We want a corded pool cleaning robot on tracks for owners of private pools up to 2.5 m deep. They're tired of vacuuming by hand and don't want to charge anything. It has to scrub and clean the floor, climb the walls to the waterline, and notice a wall before it rams it. You should be able to see from the deck that it's running. Plan for 20,000 a year.

It runs from our poolside supply box through an 18 m floating cable, and both are fixed. The cable is 13 mm over its foam jacket with a 6 mm core. The robot gets 24 V under load, up to 30 V at rest, and 150 W. It must be IP68 in chlorinated water. It should fit a storage bay 500 x 500 mm and 350 mm high, cable guard included, and weigh no more than 11 kg dry with its cable. I'd like at least 0.15 m/s and 12 m³ of water pumped an hour. It should hold 3 litres or 1 kg of debris and filter what it sucks up down to 60 microns.

One person empties it on the deck without tools. The debris holder gets lifted out wet, so allow 50 N on it. Clearing hair from the pump and renewing a worn scrubbing surface should need no tools either. People will haul the robot out full of water by whatever they can grab, so take 200 N on the handle and 200 N on the cable. Anything that opens should stand a 30 N push while open. A track will jam on a ladder sooner or later, and that mustn't break the drive.

# The design

**What the pool asks of the machine**

Three jobs need power: driving two tracks, scrubbing and pumping. The hard cases are climbing a wall, a jammed track, and being lifted while full of water. The shell floods, so only the electrical parts need a dry room. Two foam floats high in the body leave an estimated 6 N of weight under water and keep the robot upright.

**One dry box for three motors**

Separate sealed pods would need three housings, with cables and cable entries between them. One box has a single housing seal and three shaft exits, so I use one.

The motors set its width. Two 36 mm gearmotors, 77 mm long, lie back to back across the robot, and the 52 mm pump motor stands between their tails with about 5 mm on each side. That puts the gearmotor faces 210 mm apart. Bearings, seals, side frames and 36 mm wheels bring the total to 420 mm.

The box is PC-ABS with 3.5 mm walls. At 2.5 m the pressure is 0.025 MPa. Over a 108 mm span that gives 0.5 x 0.025 x (108/3.5)² = 12 MPa, about a quarter of the yield stress of PC-ABS, some 50 MPa. A 3 mm cord in a 2.4 mm gap seals the joint.

Each drive shaft is 316 stainless. It runs in a 6802 bearing in the box and an acetal bush in the side frame, with a double-lip seal on a plain 17 mm land. A sintered Oldham coupling keeps bracket errors off the gearmotor's bearings.

**Two gearmotors turn wheels and brushes**

Scrubbing is done by four finned brush halves, two in front and two behind. Motors of their own would add shaft seals. Instead each wheel has a 54-tooth internal ring gear. A 14-tooth pinion drives the front wheel, the track carries the torque to the rear wheel, and an 18-tooth gear on each brush half takes its drive from the nearest wheel.

- Speed: 100 rpm x 14/54 = 26 rpm. With 40 track teeth at 10 mm pitch that is 0.17 m/s. The brushes turn three times as fast.
- Torque: 0.5 N m x 54/14 = 1.9 N m, and I count on 1.7 N m after losses. At a 64 mm pitch radius each track can push 27 N.
- Need: 6 N of weight and an allowance of 10 N for drag take 0.5 N m a side. The brushes add an estimated 0.2 N m.
- Jam: the current limit allows 1.5 N m at the pinion, or 107 N on a tooth. Over 11 mm of shared face, with a form factor of 0.276, that is 107/(11 x 2 x 0.276) = 18 MPa in acetal. A factor of 2.2 for the thin rim under the teeth makes it about 39 MPa, against a yield of about 65 MPa.

Wheels and side frames are PBT-GF30, which is stiff and swells little in water. The TPU track is moulded 3.2 mm short between centres and stretched on, so it needs no tensioner. The brush fins reach 0.5 mm below the track lugs, enough to scrub while the tracks carry most of the load.

**Water in below, out on top**

An axial impeller on an upright shaft suits a large flow at low head, and its jet presses the robot onto the surface. At 12 m³/h the water leaves the ring between the 24 mm hub and the 67 mm bore at 1.1 m/s, so 3.3 kg/s x 1.1 m/s gives 3.6 N. A sideways outlet would give none of that on a wall.

The impeller is 65 mm across. Its tip pitch is 46 mm, so at 2,850 rpm the flow without slip through the ring it sweeps would be 22 m³/h. The target is just over half of that.

Water enters a 180 x 26 mm intake, passes the basket's 180 micron mesh and a pleated 50 micron panel, and reaches the pump through 8 mm slots that keep fingers out. The outlet grille twists off by hand so that hair on the blades can be cleared from above. Hair also winds round the shaft under the impeller, and an ordinary screw there would call for a driver. So a thumb screw with a 16 mm head holds the impeller. In the 67 mm bore that leaves (67 - 16)/2 = 25.5 mm all round for fingers, and in running the water's drag turns the screw tighter. A sensor must keep the pump off while the grille is out, as nothing yet guards the fingers there. Still to be worked out are its place beside the outlet, a magnet in the grille, and a sealed lead that reaches the box clear of the hood's other leads.

**Emptying it on the deck**

A hatch underneath would mean turning over a wet machine of some 10 kg. I put a lid on top, and the basket lifts straight out. It holds about 3.3 litres. It hangs from its cover by two hooks that overlap its lugs by about 1.5 mm. The handle sits 25 mm behind the hooks, so the cover also levers on the basket's front rim: 50 N puts 50 x 82/57 = 72 N on the pair, or 36 N on each.

The lid stops at 95 degrees. A 30 N push at its edge, 0.26 m from the hinge, is 7.8 N m. The stops act about 25 mm from the hinge, so each of the two arms takes about 156 N.

**Lifting it full of water**

The handle is part of the top cover and sits ahead of its screws. For 200 N at the grip, the front pair of screws between front cover and chassis carries 200 x 88/42 = 420 N, or 210 N each. Over about 9 mm of 3.5 mm thread that is 2 MPa in the plastic. Gussets beside these screws stiffen the chassis rim.

A cable gland alone would grip only the foam jacket. Below it, a screwed clamp with two ridges bites the 6 mm core and bears against the gland's foot, so the pull goes into the top cover and not the plug.

**Tools for 20,000 a year**

That volume pays for injection moulds, so covers, frames, wheels and housings are moulded, with at least 0.6 degrees of draft on most drawn faces. Covers are ASA for sun and chlorine, the lid and the button are polycarbonate, and the basket is polypropylene. Bearing seats are bored after moulding, because a press fit needs closer sizes than the mould holds. Motor brackets are stamped, and galvanised steel will do in the dry room. The pump's seal carrier is turned aluminium. It centres the seals on the motor and leads heat into the water.

**Power, lights and leads**

The pump draws an estimated 3.3 A and the gearmotors 0.6 A each, together 108 W at 24 V. At their current limits they would exceed the supply, so the controller starts the pump with the tracks at rest and stops it when they stall. A separate sealed unit in front holds five status lights and the infrared wall sensor behind an unbroken window. These lights can't be seen from behind, so the on/off switch has a lit plunger, which shines up through a milky button on top. Keyed plugs connect the cable, light unit and switch to the box.

**Building and servicing**

The dry box is built and closed first, then takes the impeller, bulkhead, flow guide and floats, and goes into the chassis. Rear cover, side covers and filters follow. Front cover, light unit, top cover and lid form one hood. Its leads are long enough to lie in loops, so it can be held above its place while the plugs go in. Brushes, side frames, gears, tracks and wheels close the sides. The owner unhooks a worn brush mat with the brush in place.

**Check against the brief**

- Storage bay: met. 420 x 443 mm, and 306 mm high with the cable's bend guard.
- Mass: 9.7 kg by design with the cable, to be weighed.
- Speed: 0.17 m/s at rated motor speed, to be confirmed in water.
- Supply: met at rated loads, 108 W of 150 W. The power plug is rated for 30 V; the board is to be tested at it.
- Seen running from the deck: the five lights face forward only, and the lit button serves the other sides. Light leaves the water only where it rises at more than 41 degrees. The button's tallest neighbour, the cable's bend guard, stands 74 mm above it at 190 mm, which is 21 degrees, so it hides nothing. All are to be tested in sunlight.
- IP68 at 2.5 m: to be tested, above all the pump's lip seals. Resistance to chlorine isn't shown: the acetal gears and bushes, the anodised seal carrier and the 304 steel springs need a long soak in pool water before release.
- Flow: to be tested.
- Filtering to 60 microns: to be tested. The panel is fine enough, and the estimated quarter of the pumped water that enters by the cover seams passes it too, but a little may leak in under the flow guide.
- Debris: met, 3.3 litres. The 50 N lift is to be tested at the hooks.
- Handle and cable, 200 N: the screws have margin, with 2 MPa in their threads against about 25 MPa in shear for ASA. The grip and the clamp's hold on the core are to be tested.
- Open lid, 30 N: missed for want of a catch, and to be tested at the stop arms. The lid rests less than an estimated 3 degrees past balance, so it may fall shut on a sloping deck, and on a hand. A catch, let go by hand, must hold it open against the 30 N too. Beside the stops it would take 7.8/0.025 = 312 N, so its place, strength and release are still to be worked out. At the lid's edge, 0.47 m above the deck, that push makes 14 N m. A weight of 95 N midway, 0.15 m from the front axle, would resist about as much, but the 95 N include the cable, and the motors lie forward of the middle. So a forward push is likely to tip the robot. A shorter lid or weight moved to the rear must prevent that; it is to be worked out, then tested.
- Jammed track: the pinion holds. The gearmotor's own gears are to be tested at 1.5 N m.
- Wall climbing: missed on these estimates, and still to be tested. Jet and suction press with an estimated 9 to 19 N. At a friction of 0.6 the low end holds 5.4 N against 6 N of weight, and the high end 11.4 N against 16 N with drag. Further floats and a closer skirt round the intake must lift the grip above weight and drag. Their sizes are to be found by test: the present floats have little room to grow, and the skirt must still let in debris and 12 m³/h.
- Wall sensing: to be tested on dark and pale walls.
- Tool-free care: met for the basket. Clearing the pump takes no tools either, but it isn't safe until the grille has its sensor. The thumb screw's hold in running is to be tested. Unhooking the brush mats is to be tested.

The gearmotors are cooled only by the air in the box, so a long run in warm water needs a temperature test.

The model that follows doesn't have the grille's sensor, the lid's catch, the cure for tipping, the further floats or the closer skirt. All of them hold up its release: two protect hands, and the brief asks for the rest.

design.py (build123d, millimetres) builds the pieces and their assembly, and ends with product, the parts list, where each made piece names the folder of its shop programs. Its other words: bodies: what moves as one, the first standing still; joins: how the copies of a body hold; joints: a tree, each at 0 in the pose drawn; after: joints that move first; holds_by: the pair that keeps a setting, or hand, or load; stops: copies that meet at the end of a range; couples: gears, screws, belts and cables; followers: pushed along until they touch; rolls: how it runs on the floor; springs: their two ends; cables: drawn only; order: each copy with the way it comes from, and how far; show: about six seconds of the product at work; comes_out: pulls right out; along: threaded on before the wire is fixed; carries: the load of its use; yearly: how many are made in a year; spec: the ratings, loads, sizes and flows of such a product; drives: what moves each axis; tools: tool points with their payload. Part 1 of 4:

FILE: design.py
"""Corded tracked pool cleaner. The handle end (front) looks toward -y; +x is the robot's left side."""

import math
from functools import cache

from build123d import *


# ---- Mouldings in general ----
WALL = 3
DRAFT = 1
LEAST_DRAFT = 0.6
SEAM = 0.6  # gap between neighbouring covers

# ---- Axes ----
WIDTH = 420
WHEELBASE = 300
AXLE_Y = WHEELBASE / 2
AXLE_Z = 71
MODULE = 2
RING_TEETH, PINION_TEETH, ROLLER_TEETH = 54, 14, 18
DRIVE_ANGLE = 30  # the drive pinion lies behind and above the front axle
BRUSH_ANGLE = 45
DRIVE_OFFSET = MODULE * (RING_TEETH - PINION_TEETH) / 2
BRUSH_OFFSET = MODULE * (RING_TEETH - ROLLER_TEETH) / 2
DRIVE_Y = -AXLE_Y + DRIVE_OFFSET * math.cos(math.radians(DRIVE_ANGLE))
DRIVE_Z = AXLE_Z + DRIVE_OFFSET * math.sin(math.radians(DRIVE_ANGLE))
BRUSH_Y = AXLE_Y + BRUSH_OFFSET * math.cos(math.radians(BRUSH_ANGLE))
BRUSH_Z = AXLE_Z - BRUSH_OFFSET * math.sin(math.radians(BRUSH_ANGLE))
PUMP_Y = -87
HINGE_Y, HINGE_Z, LID_SWING = -72, 212, 95

# ---- Skin ----
FOOT_Z, BELT_Z = 112, 160
CANOPY = [  # y; half width at the foot, the belt line and the shoulder; heights of shoulder, band and crown; bulge of the flank
    (-204, 84, 75, 64, 231.5, 233.5, 237.5, 1),
    (-190, 108, 96, 79, 230.5, 232.5, 237.5, 1.5),
    (-172, 129, 117, 92, 229, 231, 237.5, 2.5),
    (-150, 144, 132, 102, 227, 229, 237, 4),
    (-117, 156, 145, 110, 224, 225.5, 236, 5),
    (-81, 162, 151.5, 112, 221.5, 223, 235.5, 5.5),
    (-20, 163, 153, 111, 220, 222, 235, 5.5),
    (41, 163, 152.5, 109, 217.5, 220, 232.5, 5.5),
    (112, 163, 148, 107, 209.5, 212.5, 223, 4.5),
    (184, 164, 137, 104, 195, 197.5, 203, 2),
    (196, 164, 134, 103.5, 192, 194.5, 199, 1.5)]
SKIRT_BEND = [  # angle round the front axle; then, from the axle, height of the edge, x and height of ridge, ledge and valley, height of the middle
    (4, 61, 154, 63, 146, 63, 126, 59, 62),
    (25, 62, 154, 65.5, 146, 65.5, 126, 61, 64),
    (47, 64, 154, 70.5, 146, 70.5, 125, 64, 66),
    (69, 67, 154, 77, 146, 77.5, 124, 71, 70),
    (90, 68, 155, 81, 147, 82, 124, 81, 80)]
SKIRT_RUN = [  # the same along y
    (-117, 68, 159, 84, 150, 85, 124, 85, 85),
    (-82, 68, 162, 87, 153, 88.5, 124, 88.5, 88.5),
    (-20, 68, 163, 89, 154, 91, 124, 91, 91),
    (45, 68, 162.5, 90, 153.5, 92, 124, 92, 92),
    (112, 68, 157, 90.5, 149, 92, 122, 92, 92),
    (180, 68, 145, 89.5, 138, 90.5, 112, 90.5, 90.5)]
SKIRT_X, SKIRT_EDGE = 170, 64  # the lower edge keeps this far from the axles
SPLIT_Y = -82.5  # seam between the front covers and the lid and side covers
BOW_Y = 455  # the front faces are arcs in plan about this upright axis
HANDLE_FACE, HANDLE_BEVEL, HANDLE_CORNER = [(-197, 70), (-194, 250)], [(-303, 70), (-175, 250)], 24
TURRET_FACE, TURRET_LEAN, TURRET_CORNER = [(-194, 70), (-191, 250)], [(-210, 70), (-163, 250)], 30
JAW_SEAM = [(-117, 156.7), (-141, 166), (-158, 176.5), (-176, 192), (-190, 207), (-204, 213)]
JAW_END = (SPLIT_Y + 8, 160.9)
APRON_EDGE = [(129, 99), (145, 89), (180, 87)]
MOUTH_X, MOUTH_Z, MOUTH_CORNER = 87, 149, 16

# ---- Top cover ----
PLATE = [(-146, 222, 12), (-120, 227.5, 14), (-87, 231.5, 14.5), (-43, 234.5, 15), (-10, 235, 15)]  # y, crown height, fall at the edge
PLATE_BEVELS = [(-149, 209.5, 12), (-127, 233, 13)], [(-60, 238, 15), (-34, 228, 15)]
PLATE_X, PLATE_FRONT_Y, PLATE_REAR_Y, PLATE_EDGE_Z = 91, -141, -43, 209.2
HAND_HOLE = [(0, -169), (35, -167.5, 200), (72, -163, 9), (77, -137, 30), (80, -110, 60), (87.5, -84, 20), (87.5, -60)]
HOLE_WALL_Z, HANDLE_BLEND = 212, 2
TRIM_REAR_Y, TRIM_CORNER, TRIM_WALL = -20, 19, 2.5
RECESS_Y, RECESS_X, RECESS_Z = (-108, -55), 119, 176
BUTTON_AT, BUTTON_SIZE, BUTTON_TOP, BUTTON_TRAVEL, PAD_Z = (-97, -121), 24, 232, 2, 227
GLAND_AT, GLAND_Z, GLAND_THREAD, GLAND_FLATS, TETHER_D = (92, -100), 226, 20, 24, 13  # M20 x 1.5
GLAND_REACH, GLAND_NUT_H, CORE_D = 12, 5, 6  # its thread and nut, and the tether under its foam jacket
CLAMP_W, CLAMP_H, CLAMP_BITE, CLAMP_SCREW_X, ANCHOR_REACH = 28, 16, 0.4, 9.5, 19  # cord anchorage
VENT_AT = (92, -130)
OUTLET_D, OUTLET_Z, OUTLET_TILT, OUTLET_VANES, GRILLE_Z, VANE_Z = 72, 229.5, 5, 6, 212, 222.5
GRIP_Z, GRIP_SEAT_Z = 209.3, 216
GRIP_SCREWS = [(0, -182), (45, -180), (-45, -180)]
BAYONET_Z, BAYONET_H, BAYONET_W, BAYONET_TURN = 216, 3, (5, 8), 25  # two unlike pegs, so the grille fits one way only
TRIM_SCREWS = [(81, -56), (-81, -56), (81, -81), (-81, -81)]
HOOD_SCREWS = [(101, -150, 204), (-101, -150, 204), (122, -94, 180), (-122, -94, 180)]
SWITCH_Z, SWITCH_L, SWITCH_FLAT, SMALL_NUT_H = 200, 18, 5.5, 4

# ---- Lid, rear cover and latch ----
LID_EDGE = [(-100, 164.5), (-82, 162), (-68, 161.2), (-50, 161.5), (-20, 162.4), (45, 163.8), (120, 163.7), (200, 161.6)]
LID_RIBS_X, LID_RIBS_Y, LID_RIB = (-130, -88, -43, 0, 43, 88, 130), (5, 65, 125, 152), 3.5
LID_BEVEL = (5, 1.6)  # width and depth, round the top trim
LID_PEGS = [(54, 36), (-54, 36)]
HINGE_D, STOP_ARM, STOP_LEDGE, STOP_X = 5.2, 30, (20, 34), 96.5
REAR_SEAM = [(0, 186), (52, 185.5), (104, 184), (139, 170), (146, 167.5), (170, 160), (180, 157)]
REAR_FRONT = [(170, 160, 70), (170, 160, 139), (147, 167.5, 160.6), (139.5, 170, 162), (104, 184, 195), (52, 185.5, 201), (0, 186, 203)]
REAR_RIM = [(162, 180, 74), (162, 180, 134), (144, 186, 156.5), (136, 187.5, 158), (102, 196, 188), (51, 198, 193), (0, 198.5, 194.5)]
REAR_PANEL = [(122, 90), (122, 128), (116, 143), (111, 149), (90, 175), (47, 181), (0, 182.5)]
PANEL_Y, PANEL_EDGE_Z = 188.5, 100
REAR_BEAD = [(119, 92), (100, 148, 14), (-100, 148, 14), (-119, 92), (-105, 92), (-90, 135, 6), (90, 135, 6), (105, 92)]
REAR_FINS = (-79.5, -26.5, 26.5, 79.5)
REAR_WEB_Z = 143
REAR_SCREWS = [(52, 155), (-52, 155), (52, 115), (-52, 115)]  # x, z
LATCH_W, LATCH_H, LATCH_Z, LATCH_FACE_Y, LATCH_TRAVEL = 36, 19, 170, 190.5, 4
LATCH_SEAT_Y, LATCH_FLANGE, PAWL_Z, STEM_D = 176.3, 2.5, 188.5, 7.6
BRIDGE_Y = LATCH_SEAT_Y - LATCH_FLANGE - LATCH_TRAVEL
BRIDGE_W, BRIDGE_SCREWS = 15, [(30, LATCH_Z), (-30, LATCH_Z)]

# ---- Light unit ----
NOSE_PLAN = [(0, -186), (40, -184.7, 300), (88, -179, 18), (90, -120)]
NOSE_SECTION = [(83.5, MOUTH_Z + 0.3, 14), (86.5, 187, 4)]
NOSE_BEVEL_Z, NOSE_BACK_Y, NOSE_WALL = 176, -144, 2.5
LED_COUNT, LED_PITCH, LED_Z, LED_HOLE, LED_LEGS = 5, 15, 166, 5, 4.3
LEDS = [(k - (LED_COUNT - 1) / 2) * LED_PITCH for k in range(LED_COUNT)]
LIGHT_BOARD, LIGHT_BOARD_Y, LIGHT_PLUG = (120, 24), -172.5, (-15, 7)
LIGHT_BOARD_HOLES, LIGHT_BOARD_DRILL = [(55, 0), (-55, 0)], 2.5
SENSORS = [(side * LED_PITCH / 2, -5) for side in (-1, 1)]  # infrared emitter and receiver on the board, so close that their fields overlap
SENSOR_TUBE, SENSOR_HOLE = 9, 6
MASK_PLAY, MASK_WALL, BACK_RIM = 0.2, 1.2, 2.5
NOSE_SCREWS, NOSE_GLAND_AT = [(54, -133), (-54, -133)], (-70, 170)

# ---- Chassis ----
FLOOR_Z, TUB_X, RIM_Z, RIM_X = 16, 146, 133, 160
TUNNEL_Y, TUNNEL_Z, TUNNEL_R = 128.5, 93.5, 47
TUB_FRONT_Y, TUB_REAR_Y, SHELF_Y, BACK_WALL_X, BACK_WALL_Z = -200, 166, 191, 141, 161
INTAKE_Y, INTAKE_L, INTAKE_W, DUCT_Z = 55, 180, 26, 53.5
RUNNERS = (-80, -25, 25, 80)
DRAINS = [Pos(side * 120, INTAKE_Y) * Rot(0, 0, -90 * side) for side in (1, -1)]  # in the filter chamber, with flaps
FLOOD_AT, DRAIN_SLOTS, DRAIN_PITCH = [(46, -78), (-46, -78)], 5, 9  # open grids under the drive unit
DRAIN_PLUGS = [(-17, -21), (0, -21), (17, -21)]
SKIRT_OFFSET, SKIRT_L, SKIRT_PLUGS = 36, 240, [(x, 0) for x in (-100, -50, 0, 50, 100)]
RUBBER, PLUG_D = 1.5, 4
COVER_X = 153.5
FRONT_SCREWS = [(COVER_X, -136), (COVER_X, -94)]
SIDE_SCREWS = [(COVER_X, -45), (COVER_X, 35), (COVER_X, 122)]
APRON_PROPS, APRON_BOSS_Z = [(60, -178), (-60, -178)], 124
SUPPORT_SCREWS = (179, 187)
FRAME_SCREWS = [(side * y, z) for y, z in ((66, 32), (66, 110), (150, 112)) for side in (1, -1)]
LOCATORS, LOCATOR_D, LOCATOR_PLAY = [(-82, 98), (82, 98)], 7, 0.15  # y, z; they keep the side frames in line with the drive unit

# ---- Side frames, wheels and tracks ----
FRAME_X, FRAME_RIM_X, FRAME_R, FRAME_H, RIB_X, CHEEK_R = 161, 170.5, 56, 63, 168.5, 58
STUB_D, STUB_END_X, HUB_D, HUB_BORE = 20, 201, 29.6, 24
JOURNAL_D, SPIGOT_D, SPIGOT_FLATS, SPIGOT_END_X, BUSH_D, BUSH_SEAT_X = 15, 10, 8, 180, 19, 169
BUSH_PLAY, BUSH_PRESS, BARB, BARB_AT = 0.4, 0.08, 0.35, 6.5
GEAR_X, GEAR_W, BACKLASH = 171, 12, 0.3
WHEEL_X, WHEEL_W, RING_W, WHEEL_TEETH, WHEEL_ROOT_R, WHEEL_TIP_R = 172, 36, 15, 40, 59.2, 62
WHEEL_BORE_R, SPOKES, CLIP_R = 56.5, 5, 46
COVER_R = 57
WASHER_D, WASHER_BORE, WASHER_T = 28, 4.6, 1.5
TRACK_X, TRACK_W, TRACK_PITCH, TRACK_BAND, LUG_EVERY = 171.5, 37, 10, 3.3, 2
TRACK_SPAN = WHEELBASE - 3.2  # moulded short, which tensions it with about 17 N
GUARD_GAP_R, GUARD_BEVEL, GUARD_WALL = 64, 9, 2.2
HOOK_Y, HOOK_W = AXLE_Y - GUARD_GAP_R, 14

# ---- Brushes ----
BRUSH_IN_X, BRUSH_OUT_X, DISC, DISC_R = 2.4, 160.5, 2.8, 35
CORE_R, SLEEVE_R, FIN_R, FINS, FIN_SEGMENTS = 30, 32.5, 46, 20, 7  # the fins reach 0.5 below the tracks, and so press on the floor
FLOOD_R, FLOOD_D = 21, 6  # holes in both end discs let the air out of the cores
FIN_ROOT, FIN_TIP = 1.8, 1  # in TPE of 55 Shore A, so that the four brushes bear about 4 N and the tracks the rest
STRETCH, MAT_SEAM, TABS, TAB_L, TAB_T, TAB_BARB = 0.3, 1, 4, 14, 2, 0.8
SUPPORT_T, SUPPORT_PIN_D, SUPPORT_PIN_X = 3.6, 12, 16

# ---- Sealed drive unit ----
BOX_X, BOX_Y, BOX_CORNER, BOX_WALL = 123, (-140, -32), 10, 3.5
BOX_FLOOR_Z, BOX_FOOT_Z, BOX_TOP_Z, BOX_JOINT_Z, BOX_FLANGE = 46, 34, 118, 120.4, 13
BOX_CHIN = [(-121, 30), (-122, 58), (-160, 118)]
BOX_FEET = [(x, y) for x in (100, -100) for y in (-105, -48)]
BOX_SCREWS = [*((x, y) for x in (-112, -56, 0, 56, 112) for y in (BOX_Y[0] - 8.5, BOX_Y[1] + 8.5)), (BOX_X + 8.5, -86), (-BOX_X - 8.5, -86)]
CORD_D, CORD_OFFSET, GASKET_T = 3, 0.5, 2
PAN_Z, TOWER_Z, TOWER_X, TOWER_Y = 133, 164.5, 49, 32
BEARING_X, BEARING_D, BEARING_W = 125, 24, 5  # bearing 6802
BEARING_SEAT_D, BEARING_LAND_D = BEARING_D - 0.08, JOURNAL_D + 0.01  # both are pressed
SHIM_BORE, SHIM_T = 19, 1  # shim ring DIN 988 19 x 26 x 1, which touches the outer ring only
SEAL_BORE, SEAL_D, SEAL_W, SEAL_LEAD = 17, 26, 7, 20  # lip seal 17 x 26 x 7, and the angle of its lead-in cone to DIN 3760
SHAFT_WAY_D = 21
MOTOR_X, MOTOR_D, MOTOR_L, MOTOR_SHAFT_D, MOTOR_SHAFT_L, MOTOR_PILOT, MOTOR_HOLES = 105, 36, 77, 8, 10, 16, 28
CRADLE_X, CRADLE_T, CRADLE_BORE = 53, 2.6, MOTOR_D + 0.8  # ribs of both halves, just clear of the gearmotors' cans
TANG, TANG_L, TANG_PLAY = 6, 7, 0.1  # the two-flat ends of gearmotor and drive shaft
COUPLING_X, COUPLING_L, COUPLING_PLAN = 108.5, 16, (16, 16, 4.5)
CHAMFER = 0.5
SHEET, BRACKET_Z, BRACKET_SCREWS = 2, 62, [(95, -86), (95, -64)]
PUMP_Z, PUMP_D, PUMP_L, PUMP_SHAFT_Z, PUMP_PILOT, PUMP_HOLES = 147, 52, 80, 202, 20, 36
PUMP_PLATE, PUMP_PLATE_SCREWS = (78, 48, 16), [(x, y) for x in (33, -33) for y in (12, -12)]
PUMP_SEAL_Z, PUMP_SEAL_D, PUMP_SEAL_W = 167.5, 16, 5  # two lip seals 8 x 16 x 5
IMPELLER_Z, IMPELLER_D, IMPELLER_H, BLADES, BLADE_Z = 186, 65, 19, 4, 10
GUIDE_Z, GUIDE_BORE, GUIDE_WALL, GUIDE_SCREWS = 185, 67, 2.5, [(44, PUMP_Y), (-44, PUMP_Y)]
GUIDE_X, GUIDE_FRONT_Y, GUIDE_STEP_Y, GUIDE_TOP_Z = 54, -129.5, -48, 202
CARRIER_D, CARRIER_FLANGE, CARRIER_FLANGE_T, CARRIER_WAY, COLLAR_Z = 24, 45, 3, 9, 169
CARRIER_RECESS = (PUMP_PILOT + 0.08, 2.4)  # for the motor's pilot; anodising closes it by 0.03
CARRIER_RING, CARRIER_GROOVE = 2.5, (20.2, 15.6, 18.9)  # O-ring 20 x 2.5; its groove's diameter, start and end
BOARD_AT, BOARD_Z, MAIN_BOARD, BOARD_T = (0, -74), 58, (150, 64), 1.6
MAIN_BOARD_HOLES, MAIN_BOARD_DRILL = [(x, y) for x in (70, -70) for y in (27, -27)], 3.2
PLUGS = {"J1": (66, 0), "J2": (50, 25), "J3": (-50, 25), "J4": (22, 25), "J5": (-20, 25), "J6": (-66, 0)}  # from the middle of the board
DESICCANT = (50, 30, 8)
POWER_AT, SIGNAL_AT = (77, -105), [(-68, -96), (-95, -98)]
POWER_PLUG_L, SIGNAL_PLUG_L = 34, 48  # from the wall; the signal plugs are M12 to IEC 61076-2-101, moulded onto their leads
BULKHEAD_Y, BULKHEAD_T, BULKHEAD_FEET = -18.7, 2.4, [(x, BOX_Y[1] + 8.5) for x in (-112, 0, 112)]
BULKHEAD_TOP = [(140.6, 170), (126, 195), (110, 211), (72, 217.5), (40, 224), (0, 227)]
BULKHEAD_SCREWS = [(side * 38, GUIDE_TOP_Z - GUIDE_WALL / 2) for side in (1, -1)]  # x, z
SLOT_W, SLOT_H, SLOT_PITCH, SLOT_COLUMNS, SLOT_ROWS, SLOT_Z = 8, 20, 10.8, 9, 3, 159
FILTER_SIZE, FILTER_TOP_Z, FILTER_RIM, FILTER_GAP = (210, 150, 12), 192, 5, 11  # the gap lets the water gather between fine filter and slots
FLOAT_AT, FLOAT_SIZE, FLOAT_PEGS, FLOAT_PEG_D = (93, -52), (72, 54, 42), (-15, 15), 9

# ---- Basket ----
BASKET_Z, BASKET_TOP_Z, BASKET_WALL, BASKET_CORNER = 22, 178, 2.5, 14
BASKET_FOOT, BASKET_HEAD, BASKET_RIM = (106, 16, 110), (113, 13.5, 149), 3  # half width, front, rear
HUMP = (93, 30, 71)  # the hollow over the intake duct
FLAP_PLUGS = [(x, 35.5) for x in (-70, -35, 0, 35, 70)]
WINDOW_COLUMNS, WINDOW_ROWS = ((4, 41), (47, 83)), ((42, 96), (104, 158))
TOP_COLUMNS, TOP_ROWS = ((6, 45), (57, 96)), ((44, 82), (101, 139))
CATCH_Y, CATCH_Z, CATCH_W, CATCH_T, LUG_W, LUG_H, LUG_DEPTH = 68, 154, 24, 2, 13, 3.5, 1.5
CARRY_SCREWS, CARRY_Z = [(52, 93), (-52, 93)], 208
MESH = 0.5


# ---- Drawing aids ----
def polar(radius, degrees):
    return radius * math.cos(math.radians(degrees)), radius * math.sin(math.radians(degrees))


def slope(degrees):
    return math.tan(math.radians(degrees))


def rect(u0, u1, v0, v1, r=0):
    return [(u0, v0, r), (u1, v0, r), (u1, v1, r), (u0, v1, r)]


def both(half):
    """The right half of an outline, counter-clockwise, with its mirror image."""
    return [*half, *((-p[0], *p[1:]) for p in reversed(half) if p[0])]


def grown(points, by):
    """A counter-clockwise outline of (u, v, corner radius), moved outward."""
    out = []
    for a, b, c in zip(points[-1:] + points[:-1], points, points[1:] + points[:1]):
        p, q = (Vector(b[:2]) - Vector(a[:2])).normalized(), (Vector(c[:2]) - Vector(b[:2])).normalized()
        spot = Vector(b[:2]) + Vector(p.Y + q.Y, -p.X - q.X) * (by / (1 + p.dot(q)))
        r = b[2] if len(b) > 2 else 0
        out.append((spot.X, spot.Y, r and max(r + math.copysign(1, p.cross(q).Z) * by, 0.3)))
    return out


def outline(points, plane=Plane.XY, level=0):
    """The closed wire through (u, v, corner radius)."""
    place, corners = lambda v: plane.from_local_coords((v.X, v.Y, level)), []
    for a, b, c in zip(points[-1:] + points[:-1], points, points[1:] + points[:1]):
        spot, r = Vector(b[:2]), b[2] if len(b) > 2 else 0
        p, q = (Vector(a[:2]) - spot).normalized(), (Vector(c[:2]) - spot).normalized()
        half = math.acos(max(p.dot(q), -1)) / 2
        leg = r / math.tan(half)
        corners.append([spot + p * leg, spot + (p + q).normalized() * (r / math.sin(half) - r), spot + q * leg] if r else [spot])
    edges = []
    for here, ahead in zip(corners, corners[1:] + corners[:1]):
        if len(here) == 3:
            edges.append(Edge.make_three_point_arc(*map(place, here)))
        if (here[-1] - ahead[0]).length > 1e-5:
            edges.append(Edge.make_line(place(here[-1]), place(ahead[0])))
    return Wire(edges)


def block(points, base, tip, draft=0, plane=Plane.XY, by=0):
    """An outline on the plane, from one level to another; it narrows by the draft toward the tip."""
    first = outline(grown(points, by), plane, base)
    if not draft:
        return Solid.extrude(Face(first), plane.z_dir * (tip - base))
    return Solid.make_loft([first, outline(grown(points, by - abs(tip - base) * slope(draft)), plane, tip)], ruled=True)


def turned(profile, at=(0, 0), plane=Plane.XY):
    """A profile of (radius, level), turned about the plane's normal through a point."""
    origin = plane.from_local_coords(at)
    return Solid.revolve(Face(outline(profile, Plane(origin, plane.x_dir, -plane.y_dir))), 360, Axis(origin, plane.z_dir))


def peg(at, d, base, tip, draft=0, plane=Plane.XY):
    return turned([(0, base), (d / 2, base), (d / 2 - abs(tip - base) * slope(draft), tip), (0, tip)], at, plane)


def boss(at, root, tip, screw=3.5, plane=Plane.XY):
    """A tube with the pilot hole and lead-in for a thread-forming screw."""
    pilot, outer, way, grow = round(0.8 * screw, 1) / 2 + 0.05, screw + 0.4, math.copysign(1, root - tip), taper(abs(root - tip))
    return turned([(pilot - grow, root), (outer + grow, root), (outer, tip), (pilot + 0.4, tip), (pilot, tip + way * 0.6)], at, plane)


def post(at, root, tip, inset=0, d=14, plane=Plane.XY):
    """A hollow post in which a screw's head sits; with an inset, its inside."""
    way = math.copysign(1, tip - root)
    return peg(at, d - 1.7 * inset, tip - way * inset, root, -DRAFT, plane)


def pair(points):
    return [(side * x, *rest) for x, *rest in points for side in (1, -1)]


def handed(shape):
    return [shape, shape.mirror(Plane.YZ)]


def evened(rows, count):
    """Rows at even steps, on curves that pass through the given ones."""
    steps = [math.hypot(b[0] - a[0], max(abs(v - u) for u, v in zip(a[1:], b[1:]))) for a, b in zip(rows, rows[1:])]
    rates = [[(v - u) / h for u, v in zip(a, b)] for a, b, h in zip(rows, rows[1:], steps)]
    slopes = [rates[0], *([2 * p * q / (p + q) if p * q > 0 else 0 for p, q in zip(a, b)] for a, b in zip(rates, rates[1:])), rates[-1]]
    out = []
    for i in range(count):
        s, k = i * sum(steps) / (count - 1), 0
        while k < len(steps) - 1 and s > steps[k]:
            s, k = s - steps[k], k + 1
        t, h = s / steps[k], steps[k]
        out.append([(1 + 2 * t) * (1 - t) ** 2 * a + t * (1 - t) ** 2 * h * p + t * t * (3 - 2 * t) * b + t * t * (t - 1) * h * q
                    for a, b, p, q in zip(rows[k], rows[k + 1], slopes[k], slopes[k + 1])])
    return out


def sunk(points, inset, drift=None):
    """An open counter-clockwise line of (u, v), moved inward. drift: how each point moves from section to section."""
    ways = [(Vector(b) - Vector(a)).normalized() for a, b in zip(points, points[1:])]
    normals, out = [Vector(-w.Y, w.X) for w in ways], []
    for k, spot in enumerate(points):
        m, n = normals[max(k - 1, 0)], normals[min(k, len(normals) - 1)]
        dm, dn = (inset * math.hypot(1, v.dot(drift[k]) if drift else 0) for v in (m, n))
        if m.dot(n) > 0.9:
            out.append(Vector(spot) + (m * dm + n * dn) / (1 + m.dot(n)))
        else:
            out.append(Vector(spot) + Vector(dm * n.Y - dn * m.Y, dn * m.X - dm * n.X) / m.cross(n).Z)
    return [(p.X, p.Y) for p in out]


def creased(points, creases):
    """The closed wire through points: curves from crease to crease, and a line back to the start."""
    runs = [points[a:b + 1] for a, b in zip(creases, creases[1:])]
    edges = [Edge.make_line(*run) if len(run) == 2 else Edge.make_spline([Vector(p) for p in run], parameters=list(range(len(run)))) for run in runs]
    return Wire([*edges, Edge.make_line(points[-1], points[0])])


def under(curve, ends, x0=-200, x1=200):
    """All that lies under a side-view curve of (y, z); ends: further corners that close it."""
    top = Edge.make_spline([Vector(x0, y, z) for y, z in curve])
    rest = Wire.make_polygon([(x0, y, z) for y, z in (curve[-1], *ends, curve[0])], close=False)
    return Solid.extrude(Face(Wire([top, *rest.edges()])), (x1 - x0, 0, 0))


def gear_outline(teeth, root, tip, thin, level, plane=Plane.XY):
    """Involute teeth between two radii, the first on the x axis, thinner than half the pitch by thin."""
    pitch, angle = MODULE * teeth / 2, math.radians(20)
    base, involute = pitch * math.cos(angle), lambda a: math.tan(a) - a
    half = lambda r: math.degrees((math.pi * MODULE / 2 - thin) / (2 * pitch) + involute(angle) - involute(math.acos(min(base / r, 1))))
    start, edges = max(root, base + 0.2), []
    for k in range(teeth):
        spot = lambda r, side, ahead=0: plane.from_local_coords((*polar(r, 360 * (k + ahead) / teeth + side * half(max(r, start))), level))
        flank = (start, (start + tip) / 2, tip)
        edges += [Edge.make_line(spot(root, -1), spot(start, -1))] if start > root else []
        edges += [Edge.make_three_point_arc(*(spot(r, -1) for r in flank)), Edge.make_line(spot(tip, -1), spot(tip, 1)),
                  Edge.make_three_point_arc(*(spot(r, 1) for r in flank[::-1]))]
        edges += [Edge.make_line(spot(start, 1), spot(root, 1))] if start > root else []
        edges.append(Edge.make_line(spot(root, 1), spot(root, -1, 1)))
    return Wire(edges)


def teeth_body(teeth, root, tip, thin, base, end):
    """A toothed body with the least draft toward its end."""
    loss = abs(end - base) * slope(LEAST_DRAFT)
    return Solid.make_loft([gear_outline(teeth, root, tip, thin, base), gear_outline(teeth, root - loss, tip - loss, thin + 2.2 * loss, end)], ruled=True)


def frame_outline(inset=0):
    """The side view round both axles; above and below, it stands in the way of the track's teeth and keeps the track from wandering inward."""
    long, high = AXLE_Y + FRAME_R - inset, FRAME_H - inset
    return rect(-long, long, AXLE_Z - high, AXLE_Z + high, high)


def square(at, size, r):
    return rect(at[0] - size / 2, at[0] + size / 2, at[1] - size / 2, at[1] + size / 2, r)


def bores(spots, d, low, high, plane=Plane.XY):
    return [peg(at[:2], d, low, high, plane=plane) for at in spots]


def spigot(base, tip, draft=0, by=0):
    """The two-flat end on which a gear sits, along z."""
    return peg((0, 0), SPIGOT_D + 2 * by, base, tip, draft) & block(rect(-SPIGOT_D, SPIGOT_D, -SPIGOT_FLATS / 2, SPIGOT_FLATS / 2), base, tip, draft, by=by)


def sector(profile, degrees, middle=0):
    """A profile of (radius, z), swung through an angle about z."""
    return Solid.revolve(Face(outline(profile, Plane.XZ)), degrees, Axis.Z).rotate(Axis.Z, middle - degrees / 2)


def taper(length):
    return length * slope(LEAST_DRAFT)


# ---- The outer bodies from which the covers are cut; each takes the depth under the skin ----
def canopy_line(y, foot, belt, shoulder, shoulder_z, band_z, crown_z, bulge):
    chord = Vector(shoulder - belt, shoulder_z - BELT_Z)
    flank = Vector(belt, BELT_Z) + chord / 2 + Vector(chord.Y, -chord.X).normalized() * bulge
    return both([((foot + belt) / 2 + 2, FOOT_Z + 14), (belt, BELT_Z), (flank.X, flank.Y), (shoulder, shoulder_z),
                 (0.72 * shoulder, band_z + 0.16 * (crown_z - band_z)), (0.37 * shoulder, crown_z - 0.23 * (crown_z - band_z)), (0, crown_z)])


@cache
def canopy(inset=0):
    """Lid, top cover and turret: two flanks and a crowned roof."""
    rows = evened(CANOPY, 16)
    lines, wires = [canopy_line(*row) for row in rows], []
    for k, row in enumerate(rows):
        a, b = max(k - 1, 0), min(k + 1, len(rows) - 1)
        drift = [(Vector(q) - Vector(p)) / (rows[b][0] - rows[a][0]) for p, q in zip(lines[a], lines[b])]
        line = sunk(lines[k], inset, drift)
        run = (Vector(line[0]) - Vector(line[1])) * 0.8
        foot = (line[0][0] + run.X * 0.6, line[0][1] + run.Y - inset)
        wires.append(creased([(x, row[0], z) for x, z in (foot, *line, (-foot[0], foot[1]))], [0, 4, 10, 14]))
    return Solid.make_loft(wires)


def skirt_line(edge, ridge_x, ridge, ledge_x, ledge, valley_x, valley, middle):
    across = [(valley_x * (1 - k / 5), middle + (valley - middle) * (1 - k / 5) ** 2) for k in range(6)]
    return both([(SKIRT_X + 0.6, 45), (SKIRT_X, edge), ((SKIRT_X + ridge_x) / 2, (edge + ridge) / 2 + 0.4), (ridge_x, ridge), (ledge_x, ledge), *across])


@cache
def skirt(inset=0):
    """Apron, mudguards and side covers: one body that bends round the front axle."""
    per_degree, wires = math.radians(AXLE_Z), []
    rows = [((angle - 90) * per_degree, *rest) for angle, *rest in SKIRT_BEND] + [(y + AXLE_Y, *rest) for y, *rest in SKIRT_RUN]
    for run, *row in evened(rows, 20):
        forward, up = polar(1, 90 + min(run, 0) / per_degree)
        line = sunk(skirt_line(*row), inset)
        line = [(line[0][0], 45 - inset), *line[1:-1], (line[-1][0], 45 - inset)]
        wires.append(creased([(x, -AXLE_Y + max(run, 0) - forward * h, AXLE_Z + up * h) for x, h in line], [0, 1, 3, 4, 16, 17, 19, 20]))
    return Solid.make_loft(wires)


def bowed(line, inset=0):
    """All that lies behind a front face, which is a side-view line swung about an upright axis."""
    face, axis = sunk([(BOW_Y - y, z) for y, z in line], inset), Axis((0, BOW_Y, 0), (0, 0, 1))
    corners = [*face, (400, face[-1][1]), (400, face[0][1])]
    return Solid.revolve(Face(outline(corners, Plane(axis.position, (0, -1, 0), (-1, 0, 0)))), 60, axis).rotate(axis, -30)


def fronted(face, corner, inset):
    """The canopy's front end, with its two upright corners rounded."""
    body = (canopy(inset) & bowed(face, inset)).solid()
    front = min(body.faces(), key=lambda f: f.normal_at().Y)
    return body.fillet(corner - inset, sorted(front.edges(), key=lambda e: -abs(e.center().X))[:2])


def crowned(rows, inset=0, to=170):
    """The room between a surface that is arched across the robot and the height to."""
    wires, reach = [], 1.15
    for y, crown, fall in rows:
        edge = [(reach * PLATE_X, to), (reach * PLATE_X, crown - fall * reach ** 2 - inset * 1.07)]
        wires.append(creased([(x, y, z) for x, z in both([*edge, (0, crown - inset)])], [0, 1, 3, 4]))
    return Solid.make_loft(wires)


def below_jaw(lift=0):
    """Under the seam between top cover and front cover."""
    y, z = JAW_SEAM[-1]
    return under([(y, z + lift * math.hypot(1, min(k, 2) * 0.45)) for k, (y, z) in enumerate(JAW_SEAM)],
                 [(y - 30, z + lift), (y - 30, 60), (JAW_END[0], 60), (JAW_END[0], JAW_END[1] + lift + min(lift, 0) * 3)])


def below_lid(lift=0):
    return under([(y, z + lift) for y, z in LID_EDGE], [(LID_EDGE[-1][0], 60), (LID_EDGE[0][0], 60)])


def behind(y, lean=-1):
    """Behind a seam across the robot, which leans by the least draft."""
    return block([(y + lean * taper(z - RIM_Z), z) for z in (260, 40)] + [(260, 40), (260, 260)], -200, 200, plane=Plane.YZ)


def behind_seam(shift=0, draft=0):
    """Behind the seam between lid or side covers and rear cover."""
    return block(both([*((x, y + shift) for x, y in REAR_SEAM), (REAR_SEAM[-1][0], 240)]), RIM_Z if draft else 50, 260, -draft)


def below_ledge(x, z, ends):
    """The room under a ledge on the left side, with draft for a slide."""
    return block([(x - 2, -20), (x + 60, -20), (x + 60, z + taper(60)), (x - 2, z - taper(2))], -ends[0], -ends[1], plane=Plane.XZ)


def recesses(inset=0):
    """The finger recesses in both flanks, across the front seam."""
    levels = (RECESS_X + 28, RECESS_Z, 0), (RECESS_X - 2, 215, 1), (RECESS_X - 4.5, 240, 2)
    wires = [outline(rect(x - inset * 1.22, 190, RECESS_Y[0] - inset - grow, RECESS_Y[1] + inset + grow, 4 + inset), Plane.XY, z - inset * 0.3)
             for x, z, grow in levels]
    return handed(Solid.make_loft(wires, ruled=True))


# ---- Top cover with the handle ----
PLATE_PLAN = both([(0, PLATE_FRONT_Y), (36, PLATE_FRONT_Y + 0.8, 300), (72, PLATE_FRONT_Y + 3, 100), (97, PLATE_FRONT_Y + 9), (97, SPLIT_Y - 9),
                   (PLATE_X, SPLIT_Y - 5), (PLATE_X, PLATE_REAR_Y, 4)])
BROW_Z = NOSE_SECTION[1][1] + SEAM


def top_body(inset=0):
    hole_z = HOLE_WALL_Z + 0.05 * (WALL - inset) if inset else 180
    hole = block(both(HAND_HOLE), hole_z, 250, -2 * DRAFT, by=inset + (hole_z - 180) * slope(2 * DRAFT))
    loop = (fronted(HANDLE_FACE, HANDLE_CORNER, inset) & bowed(HANDLE_BEVEL, inset)).cut(hole).solid()
    if not inset:  # blends round the hand hole and the bevel
        rim = loop.faces().sort_by(Axis.Z)[-1].inner_wires()[0].edges()
        bevel = [e for e in loop.edges() if e.center().Y < HANDLE_BEVEL[1][0] and e.center().Z > GRIP_SEAT_Z]
        loop = loop.fillet(HANDLE_BLEND, [*rim, *bevel])
    loop = loop.cut(behind(SPLIT_Y + inset), *recesses(inset))
    plate = crowned(PLATE, inset) & block(PLATE_PLAN, BROW_Z - inset, 245, DRAFT, by=0.4 - inset)
    plate = plate.cut(crowned(PLATE_BEVELS[0], inset * 1.4, 260), crowned(PLATE_BEVELS[1], inset * 1.07, 260))
    pad = block(square(BUTTON_AT, 33, 12), PAD_Z - inset, 208 - inset, -3 * DRAFT, by=-inset)
    seat = peg(GLAND_AT, 32 - 2 * inset * 0.6, GLAND_Z - inset, 208 - inset, -2 * DRAFT)
    if not inset:
        pad, seat = (body.fillet(1.2, body.edges().group_by(Axis.Z)[-1]) for body in (pad, seat))
    return loop.fuse(plate, pad, seat)


def brow():
    """The wall that comes down from the top plate to the light unit."""
    return block(rect(-74, 74, PLATE_FRONT_Y - 3, PLATE_FRONT_Y + 8), BROW_Z - 1, 213, -DRAFT) - block(PLATE_PLAN, BROW_Z - WALL, 215, DRAFT, by=0.5 - WALL)


def below_plate(lift=0):
    return block(rect(-105, 105, SPLIT_Y - 4, 0), 150, PLATE_EDGE_Z + lift)


def hinge_notches():
    r = HINGE_D / 2 + 0.2
    return handed(block(rect(HINGE_Y - r, HINGE_Y + r, 200, HINGE_Z + r, r), PLATE_X - 5, PLATE_X + 2, plane=Plane.YZ))


ANCHOR_Z = GLAND_Z - GLAND_REACH
ANCHOR_AT, ANCHOR_DRAFT = (GLAND_AT[0], GLAND_AT[1] - ANCHOR_REACH), taper(ANCHOR_REACH - 5)


def outlet_bore():
    return peg((0, PUMP_Y), OUTLET_D - 0.2, BAYONET_Z, 250, -LEAST_DRAFT)


def make_top_cover():
    nut_z = GLAND_Z - WALL - GLAND_NUT_H
    pocket = block([(GLAND_AT[0] + x, GLAND_AT[1] + y) for x, y in hexagon(GLAND_FLATS + 0.3)], GLAND_Z - WALL, nut_z - 1, -LEAST_DRAFT)
    bosses = [boss((x, y), 232, z) for x, y, z in HOOD_SCREWS]
    bosses += [boss(at, 240, GRIP_SEAT_Z) for at in GRIP_SCREWS] + [boss(ANCHOR_AT, 230, ANCHOR_Z - ANCHOR_DRAFT)]
    # A six-sided pocket holds the gland's nut while the gland is tightened from above, and a collar guides the grille
    bosses += [peg(GLAND_AT, 32, GLAND_Z, nut_z, DRAFT) - pocket, peg((0, PUMP_Y), OUTLET_D + 5, 240, BAYONET_Z, LEAST_DRAFT)]
    bosses += [boss(at, 230, PLATE_EDGE_Z) for at in TRIM_SCREWS]
    tilted = Plane((0, PUMP_Y, OUTLET_Z), (1, 0, 0), (0, -math.sin(math.radians(OUTLET_TILT)), math.cos(math.radians(OUTLET_TILT))))
    with BuildPart() as cover:
        add(top_body())
        add(top_body(WALL).cut(*bosses, brow()), mode=Mode.SUBTRACT)
        add([below_jaw(), below_plate()], mode=Mode.SUBTRACT)
        # Outlet with its bevel, button, gland and air vent
        add(outlet_bore(), mode=Mode.SUBTRACT)
        add(turned([(0, -1.2), (OUTLET_D / 2 - 0.8, -1.2), (OUTLET_D / 2 + 7, 5), (0, 5)], plane=tilted), mode=Mode.SUBTRACT)
        add([block(square(BUTTON_AT, BUTTON_SIZE + 0.6, 8.3), PAD_Z - 4, 240), peg(GLAND_AT, GLAND_THREAD + 0.4, GLAND_Z - 4, 240),
             block(rect(VENT_AT[0] - 4, VENT_AT[0] + 4, VENT_AT[1] - 1.2, VENT_AT[1] + 1.2, 1.2), 219, 240)], mode=Mode.SUBTRACT)
        # Pegs for the grille's bayonet, and bearing notches for the lid's pins
        add([block(rect(*sorted((side * (GUIDE_BORE / 2 + 0.1), side * (OUTLET_D / 2 + 1))), PUMP_Y - w / 2, PUMP_Y + w / 2), BAYONET_Z, BAYONET_Z + BAYONET_H)
             for side, w in zip((1, -1), BAYONET_W)])
        add(hinge_notches(), mode=Mode.SUBTRACT)
    return cover.part


def clamp_half(way):
    """Half of the cord clamp, before or behind the cable, along z from the gland's foot. Two ridges bite into the sheath of the tether's core."""
    r, ridges = CORE_D / 2, (-CLAMP_H / 3, -2 * CLAMP_H / 3)
    groove = [(0, 0), (r + 0.6, 0), (r, -0.8), *(spot for z in ridges for spot in ((r, z + 0.8), (r - CLAMP_BITE, z), (r, z - 0.8))),
              (r, 0.8 - CLAMP_H), (r + 0.6, -CLAMP_H), (0, -CLAMP_H)]
    face = rect(-CLAMP_W / 2, CLAMP_W / 2, -CLAMP_H, 0, 2)
    back = peg((0, 0), CORE_D + 5, -CLAMP_H, 0) & block(face, 0, way * CORE_D, DRAFT, Plane.XZ)
    return block(face, 0, way * WALL, DRAFT, Plane.XZ).fuse(back), turned(groove)


CLAMP_SCREWS = pair([(CLAMP_SCREW_X, -CLAMP_H / 2 - 1)])


def make_cord_anchor():
    # Bears against the gland's foot, so that a pull on the tether goes into the top cover; its own foot takes the twist
    half, groove = clamp_half(1)
    with BuildPart() as anchor:
        add(half)
        add(block(rect(-8, 8, -WALL, 0), WALL - 1, ANCHOR_REACH + 5, LEAST_DRAFT, Plane.XZ))
        add([boss(at, WALL - 0.5, 12, plane=Plane.XZ) for at in CLAMP_SCREWS])
        slot = [(1.95, 1.95 - ANCHOR_REACH, 1.9), (-1.95, 1.95 - ANCHOR_REACH, 1.9), (-2.2, -12 - ANCHOR_REACH), (2.2, -12 - ANCHOR_REACH)]
        add([groove, block(slot, -WALL - 1, 1), *bores(CLAMP_SCREWS, 2.8, -1, WALL, Plane.XZ)], mode=Mode.SUBTRACT)
    return anchor.part


def make_cord_clamp():
    # Screwed to the anchor
    half, groove = clamp_half(-1)
    with BuildPart() as clamp:
        add(half)
        add([groove, *bores(CLAMP_SCREWS, 3.9, -WALL - 1, 1, Plane.XZ)], mode=Mode.SUBTRACT)
    return clamp.part


def make_handle_cover():
    # Closes the grip from below
    plan = both([(0, -191), (35, -190, 300), (68, -187, 4), (68, -165.5, 4), (35, -169, 300), (0, -170.5)])
    with BuildPart() as cover:
        extrude(Face(outline(plan, level=GRIP_Z)), 2.5, dir=(0, 0, 1))
        add([post(at, GRIP_Z + 1, GRIP_SEAT_Z, d=12) for at in GRIP_SCREWS])
        add([post(at, GRIP_Z - 1, GRIP_SEAT_Z, 2.5, 12) for at in GRIP_SCREWS] + bores(GRIP_SCREWS, 3.9, GRIP_Z, GRIP_SEAT_Z + 1), mode=Mode.SUBTRACT)
    return cover.part


TRIM_PLAN = both([(PLATE_X - 0.5, PLATE_REAR_Y + SEAM), (PLATE_X - 0.5, TRIM_REAR_Y, TRIM_CORNER)])
TRIM_Z = PLATE_EDGE_Z - TRIM_WALL


def trim_body(inset=0):
    return crowned(PLATE, 3.5 + inset) & block(TRIM_PLAN, TRIM_Z - inset, 240, LEAST_DRAFT, by=-inset)


def make_top_trim():
    """The ribbed black strip; its two arms close the lid's bearings."""
    ribs = [block(both([(x, PLATE_REAR_Y + 2), (x, y, r)]), 212, 240) - block(both([(x - 2.4, PLATE_REAR_Y), (x - 2.4, y - 2.4, r - 2.4)]), 212, 240)
            for x, y, r in ((PLATE_X - 4.5, TRIM_REAR_Y - 4, 15), (PLATE_X - 13, TRIM_REAR_Y - 11.5, 8))]
    with BuildPart() as trim:
        add(trim_body())
        add([rib & crowned(PLATE, 1.7) for rib in ribs])
        add(handed(block(rect(75, PLATE_X, -86, PLATE_REAR_Y + 2, 1), TRIM_Z, PLATE_EDGE_Z)))
        # Ledges that stop the open lid
        add(handed(block(rect(PLATE_X - 2, STOP_X, *(HINGE_Y + reach for reach in STOP_LEDGE), 1), TRIM_Z, PLATE_EDGE_Z)))
        add([trim_body(TRIM_WALL), *bores(TRIM_SCREWS, 3.9, 200, 215)], mode=Mode.SUBTRACT)
    return trim.part


def bayonet_slots(inner=GUIDE_BORE / 2 - 6):
    """Each peg goes up a notch and along over a springy finger, whose bump it passes"""
    low, high, slots = BAYONET_Z - 0.1, BAYONET_Z + BAYONET_H + 0.1, []
    for turn, w in zip((0, 180), BAYONET_W):
        entry, stop = polar(OUTLET_D / 2 - 1, BAYONET_TURN)[1], -w / 2 - 0.1
        near, far = entry - w / 2 - 1, entry + w / 2 + 1
        slot = [(near - 1, GRILLE_Z - 1), (far + 1, GRILLE_Z - 1), (far, low), (far, high + 0.6), (w / 2 + 1, high + 0.6), (w / 2, high), (stop, high),
                (stop, low + 1.6), (stop - 9, low + 1.6), (stop - 9, low), (w / 2 + 0.1, low), (w / 2 + 0.9, low + 0.4), (near, low - 0.5)]
        slots.append(block(slot, inner, OUTLET_D / 2 + 1, plane=Plane.YZ).rotate(Axis.Z, turn))
    return slots

def make_outlet_grille():
    """Outlet ring with guide vanes, about the pump's axis. It twists out to clear the impeller; the water's swirl turns it shut."""
    ring_r, hub_r, top = OUTLET_D / 2 - 0.3, 10.5, OUTLET_Z + 6
    vane = block([(hub_r - 1.4, 0), (hub_r - 1.4, -33), (hub_r, -33), (hub_r, 0)], VANE_Z, top, LEAST_DRAFT)
    slant = Plane((0, 0, OUTLET_Z), (1, 0, 0), (0, -math.sin(math.radians(OUTLET_TILT)), math.cos(math.radians(OUTLET_TILT))))
    with BuildPart() as grille:
        add(turned([(GUIDE_BORE / 2 - 0.3, GRILLE_Z), (ring_r - 0.6, GRILLE_Z), (ring_r, GRILLE_Z + 0.6), (ring_r, top), (GUIDE_BORE / 2 - 0.15, top),
                    (GUIDE_BORE / 2 - 0.45, VANE_Z)]))
        add(turned([(21.3, VANE_Z), (22.7, VANE_Z), (22.5, top), (21.5, top)]))
        add(peg((0, 0), 2 * hub_r + 0.8, VANE_Z, top, DRAFT))
        add([vane.rotate(Axis.Z, 260 + 360 * k / OUTLET_VANES) for k in range(OUTLET_VANES)])
        split(bisect_by=slant, keep=Keep.BOTTOM)
        add(turned([(0, -1), (8, -1), (8, 0.3), (6.8, 1.4), (0, 1.4)], plane=slant))
        add(peg((0, 0), 2 * hub_r - 4, GRILLE_Z, OUTLET_Z - 2.2, DRAFT), mode=Mode.SUBTRACT)
        add(bayonet_slots(), mode=Mode.SUBTRACT)
    return grille.part


BUTTON_SEAT_Z = PAD_Z - WALL
SWITCH_NUT_Z = SWITCH_Z + SMALL_NUT_H
PLUNGER_Z = SWITCH_NUT_Z + 5


def make_button():
    with BuildPart() as button:
        with BuildSketch(Plane.XY.offset(BUTTON_SEAT_Z)):
            RectangleRounded(BUTTON_SIZE, BUTTON_SIZE, 8)
        extrude(amount=BUTTON_TOP - BUTTON_SEAT_Z, taper=DRAFT)
        chamfer(button.edges().group_by(Axis.Z)[-1], 2.6)
        fillet(button.edges().group_by(Axis.Z)[-1] + button.edges().filter_by_position(Axis.Z, BUTTON_TOP - 2.7, BUTTON_TOP - 2.4), 3)
        with BuildSketch(Plane.XY.offset(BUTTON_SEAT_Z)):
            RectangleRounded(BUTTON_SIZE + 2.4, BUTTON_SIZE + 2.4, 9)
        extrude(amount=-2)
        add(block(square((0, 0), BUTTON_SIZE - 4.6, 6), BUTTON_SEAT_Z - 2, BUTTON_TOP - 2.4, DRAFT), mode=Mode.SUBTRACT)
        # The stem that works the switch and leads its light up
        add(turned([(1.8, BUTTON_TOP - 2.4), (2.05, PLUNGER_Z), (3.5, PLUNGER_Z), (3.75, BUTTON_TOP - 2.4)]))
    return button.part


# ---- Front cover ----
def mouth(inset=0):
    wires = [outline(grown(both([(MOUTH_X + flare, MOUTH_Z - flare * 0.7, MOUTH_CORNER), (MOUTH_X + 22 + flare, 230)]), inset), Plane.XZ, -y)
             for y, flare in ((-206, 9), (-183 + inset * 0.3, 0), (-112 + inset, 0))]
    return Solid.make_loft(wires, ruled=True)


def front_body(inset=0):
    turret = fronted(TURRET_FACE, TURRET_CORNER, inset) & bowed(TURRET_LEAN, inset) & below_jaw(-SEAM - inset)
    turret -= block([(-220, 60), (0, 60), (0, 128 - inset), (-160, 128 - inset), (-185, 113 - inset), (-220, 113 - inset)], -200, 200, plane=Plane.YZ)
    body = skirt(inset).cut(behind(SPLIT_Y + 4 + inset)).fuse(turret).cut(mouth(inset))
    posts = [post((x, y), 140 - inset, z, inset, 14) for x, y, z in HOOD_SCREWS] + [post(BUTTON_AT, 140 - inset, SWITCH_Z, inset, 25)]
    return body.fuse(*posts)


def below_skirt(lift=0):
    """What is cut from the lower edge of mudguards and side covers."""
    side = [(200, 60), (200, AXLE_Z + SKIRT_EDGE + lift), (-AXLE_Y - 10, AXLE_Z + SKIRT_EDGE + lift, 25),
            (-AXLE_Y - 41, AXLE_Z + 45 + lift, 45), (-AXLE_Y - 57 - lift, AXLE_Z + 14, 20), (-AXLE_Y - 60, 60)]
    return handed(block(side, FRAME_X + 3, 200, plane=Plane.YZ))


def below_apron(lift=0):
    return block(both([(APRON_EDGE[-1][0], 40), *((x, z + lift) for x, z in APRON_EDGE[::-1])]), 100, 250, plane=Plane.XZ)


def make_front_cover():
    bosses = [boss(at, 165, RIM_Z) for at in pair(FRONT_SCREWS)] + [boss(at, MOUTH_Z, MOUTH_Z - 11) for at in NOSE_SCREWS]
    # Tongues close the chassis' slots over the drive shafts
    tongue = block(rect(TUB_X - 3.2, TUB_X - 0.2, DRIVE_Y - 8.6, DRIVE_Y + 8.6), 154.5, DRIVE_Z + 9, LEAST_DRAFT)
    opening = both([(0, -131), (42, -131, 6), (46, -119, 6), (83, -119, 6), (83, -60)])
    with BuildPart() as cover:
        add(front_body())
        add(front_body(WALL).cut(*bosses), mode=Mode.SUBTRACT)
        add(handed(tongue))
        add([behind(SPLIT_Y), below_apron()], mode=Mode.SUBTRACT)
        add(below_skirt(), mode=Mode.SUBTRACT)
        # Two tubes prop the apron on the chassis
        add([turned([(2.5, MOUTH_Z - 2), (4.8, MOUTH_Z - 2), (4.55, APRON_BOSS_Z), (2.75, APRON_BOSS_Z)], at) for at in APRON_PROPS])
        # Ways for the pump, the plugs, the switch and the screws
        add([block(opening, 135, 175), *(block(rect(x - r, x + r, y - r, SPLIT_Y + 20, r), 135, 175) for (x, y), r in ((POWER_AT, 14), (SIGNAL_AT[1], 9.3)))],
            mode=Mode.SUBTRACT)
        add([Pos(BUTTON_AT) * switch_hole(SWITCH_Z - 5, SWITCH_Z + 1, 0.1), *(peg((x, y), 3.9, z - 5, z + 1) for x, y, z in HOOD_SCREWS),
             *bores(NOSE_SCREWS, 2.8, MOUTH_Z - 5, MOUTH_Z + 1)], mode=Mode.SUBTRACT)
    return cover.part


# ---- Side covers ----
def make_left_side_cover():
    plan = [(141, SPLIT_Y - 2), (190, SPLIT_Y - 2), (190, 176), (126, 176), (137, 110, 100), (141, 60, 100)]
    # A wall stands on the chassis' rim and meets its back wall
    foot = [(TUB_X - 3.3, SPLIT_Y + 2), (TUB_X - 0.5, SPLIT_Y + 2), (TUB_X - 0.5, TUB_REAR_Y), (BACK_WALL_X, TUB_REAR_Y), (BACK_WALL_X, TUB_REAR_Y - 2.8),
            (TUB_X - 3.3, TUB_REAR_Y - 4)]
    wall = block(foot, 166, RIM_Z + 0.2, LEAST_DRAFT)
    with BuildPart() as cover:
        add(skirt() & block(plan, RIM_Z - 1, 180))
        add(skirt(WALL).cut(wall, *(boss(at, 166, RIM_Z) for at in SIDE_SCREWS)), mode=Mode.SUBTRACT)
        add(behind(SPLIT_Y + 0.1, 1), mode=Mode.INTERSECT)
        add([behind_seam(-0.1, LEAST_DRAFT), below_skirt()[0]], mode=Mode.SUBTRACT)
    return cover.part


def make_right_side_cover():
    with BuildPart() as cover:
        add(make_left_side_cover().mirror(Plane.YZ))
    return cover.part


# ---- Lid ----
NOTCH_X = PLATE_X + 1
NOTCH = rect(-NOTCH_X, NOTCH_X, -150, TRIM_REAR_Y + 1, TRIM_CORNER + 1)
TAB_Y = LATCH_SEAT_Y + 0.5


def lid_body(inset=0):
    return canopy(inset).cut(*recesses(inset))


def lid_notch():
    return block(NOTCH, 200, 260, -LEAST_DRAFT, by=-0.2)


def lid_bevel(steps=40):
    """The bevel round the top trim; it follows the lid's crown and runs out at both ends."""
    (width, depth), start, sections = LID_BEVEL, PLATE_REAR_Y - 12, []
    path = Wire(outline([*NOTCH[2:], (-NOTCH_X, start), (NOTCH_X, start)]).edges().sort_by(Axis.Y)[1:])
    on_skin = lambda at: max((spot for spot, _ in canopy().find_intersection_points(Axis(at, (0, 0, 1)))), key=lambda spot: spot.Z)
    for k in range(steps + 1):
        at, out = path @ (k / steps), (path % (k / steps)).cross(Axis.Z.direction)
        lift = 1.5 * depth * max(1 - min(k, steps - k) / 2, 0)
        low, high = on_skin(at) + (0, 0, lift - depth), on_skin(at + out * width) + (0, 0, lift)
        sections.append(Wire.make_polygon([low - (high - low) / 4, high + (high - low) / 2, low + (0, 0, 4 * depth) - out]))
    return Solid.make_loft(sections)


def latch_eye(end):
    return block(rect(-8.5, 8.5, PAWL_Z - 0.3, PAWL_Z + 5), -TAB_Y + 2, -end, plane=Plane.XZ)


def under_ledge(reach):
    """The point of the shut lid that meets the trim's ledge, so far behind the hinge, when the lid is open."""
    spot = Vector(reach, TRIM_Z - HINGE_Z).rotate(Axis.Z, -LID_SWING)
    return HINGE_Y + spot.X, HINGE_Z + spot.Y


ARM = [(HINGE_Y - 8, HINGE_Z), (HINGE_Y - 17, HINGE_Z - 22), (HINGE_Y - 15, HINGE_Z - STOP_ARM), under_ledge(STOP_ARM), under_ledge(STOP_LEDGE[0] - 1),
       (HINGE_Y + 3, HINGE_Z - 9), (HINGE_Y + 6, HINGE_Z)]
ARM_PLAN = rect(NOTCH_X - 0.05, NOTCH_X + 3.6, -100, 0)


def make_lid():
    ribs = [block(rect(x - 1.1, x + 1.1, TRIM_REAR_Y - 20, 172), 240, 186, LEAST_DRAFT) for x in LID_RIBS_X]
    ribs += [block(rect(-150, 150, y - 1.2, y + 1.2), 240, 178, LEAST_DRAFT) for y in LID_RIBS_Y]
    rim = block(rect(-NOTCH_X - 2.4, NOTCH_X + 2.4, HINGE_Y + 3, TRIM_REAR_Y + 3.2, 1)[:2] + grown(NOTCH, 2.4)[2:], 240, 205, LEAST_DRAFT)
    grid = rim.fuse(*ribs) - canopy(WALL + LID_RIB)
    pegs = [turned([(2.6, 240), (3.5, BASKET_TOP_Z + BASKET_WALL + 0.3), (4.7, BASKET_TOP_Z + BASKET_WALL + 0.3), (5.6, 240)], at) for at in LID_PEGS]
    lug = block([(HINGE_Y - 8, 226), (HINGE_Y - 8, HINGE_Z), (HINGE_Y + 6, HINGE_Z), (HINGE_Y + 10, 226)], NOTCH_X - 1, NOTCH_X + 5, plane=Plane.YZ)
    lug &= block(ARM_PLAN, HINGE_Z, 230, -LEAST_DRAFT)
    # The web meets the bulkhead
    web = block(rect(-160, 160, BULKHEAD_Y + 0.1, BULKHEAD_Y + BULKHEAD_T + 0.6), 240, 163, LEAST_DRAFT / 2)
    web -= block(both([(BULKHEAD_TOP[0][0] + 0.3, 150), *BULKHEAD_TOP]), 0, 40, plane=Plane.XZ, by=SEAM)
    tab = block(rect(-14, 14, TAB_Y, TAB_Y + 2.6), PAWL_Z - 4, 210, -LEAST_DRAFT)
    with BuildPart() as lid:
        add(lid_body())
        add(lid_body(WALL).cut(grid).cut(web).cut(*pegs, tab, *handed(lug)), mode=Mode.SUBTRACT)
        front = both([(200, -250), (200, SPLIT_Y + 0.4), (122, SPLIT_Y + 0.4), (119, SPLIT_Y + 2.3)])
        add([below_lid(), behind_seam(-0.3, LEAST_DRAFT), block(front, 90, 260, -LEAST_DRAFT, by=-taper(70)), lid_notch()], mode=Mode.SUBTRACT)
        add(lid_bevel(), mode=Mode.SUBTRACT)
        # Stop arms, hinge pins, and the eye for the latch
        add(handed(block(ARM, NOTCH_X - 1, NOTCH_X + 5, plane=Plane.YZ) & block(ARM_PLAN, HINGE_Z, 175, LEAST_DRAFT)))
        add(handed(turned([(0, PLATE_X - 5.5), (HINGE_D / 2 - 0.5, PLATE_X - 5.5), (HINGE_D / 2, PLATE_X - 5), (HINGE_D / 2, NOTCH_X + 1), (0, NOTCH_X + 1)],
                          (HINGE_Y, HINGE_Z), Plane.YZ)))
        add(latch_eye(TAB_Y + 5), mode=Mode.SUBTRACT)
    return lid.part


# ---- Rear cover and latch ----
EDGE_Y = PANEL_Y - WALL / 2
LATCH_GUIDE = rect(-LATCH_W / 2, LATCH_W / 2, LATCH_Z - LATCH_H / 2, LATCH_Z + LATCH_H / 2, 3)


def rear_body(inset=0):
    def ring(points, inward, forward):
        full = both(points)
        return Wire.make_polygon([(u, p[1] - forward, v) for p, (u, v, _) in zip(full, grown([(x, z) for x, _, z in full], -inward))])

    start = [tuple(a + 0.3 * (a - b) for a, b in zip(p, q)) for p, q in zip(REAR_FRONT, REAR_RIM)]
    rings = [ring([(x, 140, z) for x, _, z in start], 1.2 * inset - 2, inset), ring(start, 1.2 * inset, 0), ring(REAR_RIM, 0.55 * inset, inset),
             ring(REAR_RIM, 6 - 0.7 * inset, inset), ring(REAR_RIM, 9.5 - 0.7 * inset, 11 + inset), ring([(x, PANEL_Y, z) for x, z in REAR_PANEL], 0, inset)]
    bead = block(REAR_BEAD, -PANEL_Y + 6 + inset, -PANEL_Y - 6 + inset, 10, Plane.XZ, by=1 - inset * 0.9)
    return Solid.make_loft(rings, ruled=True).fuse(bead)


def below_rear():
    """Under the rear cover's edge: its front part, its rear part, and the two corners over the tracks."""
    edge = [block([(EDGE_Y, 40), (EDGE_Y + run, 40), (EDGE_Y + run, PANEL_EDGE_Z + taper(abs(run))), (EDGE_Y, PANEL_EDGE_Z)], -200, 200, plane=Plane.YZ)
            for run in (-60, 60)]
    corner = block([(130, 60), (210, 60), (210, 116), (130, 144)], FRAME_X - 6, 200, plane=Plane.YZ)
    corner &= block(rect(FRAME_X - 4.5, 210, 50, 150), -130, -210, LEAST_DRAFT, Plane.XZ)
    return [*edge, *handed(corner)]


def before_rear():
    """In front of the seam, round the cover's rim."""
    return behind(120) - behind_seam(SEAM / 2) - block(both([(x, z) for x, _, z in REAR_RIM]), -178, -240, plane=Plane.XZ, by=-3)


def rear_wall(z):
    return TUB_REAR_Y + (z - RIM_Z) * slope(LEAST_DRAFT)
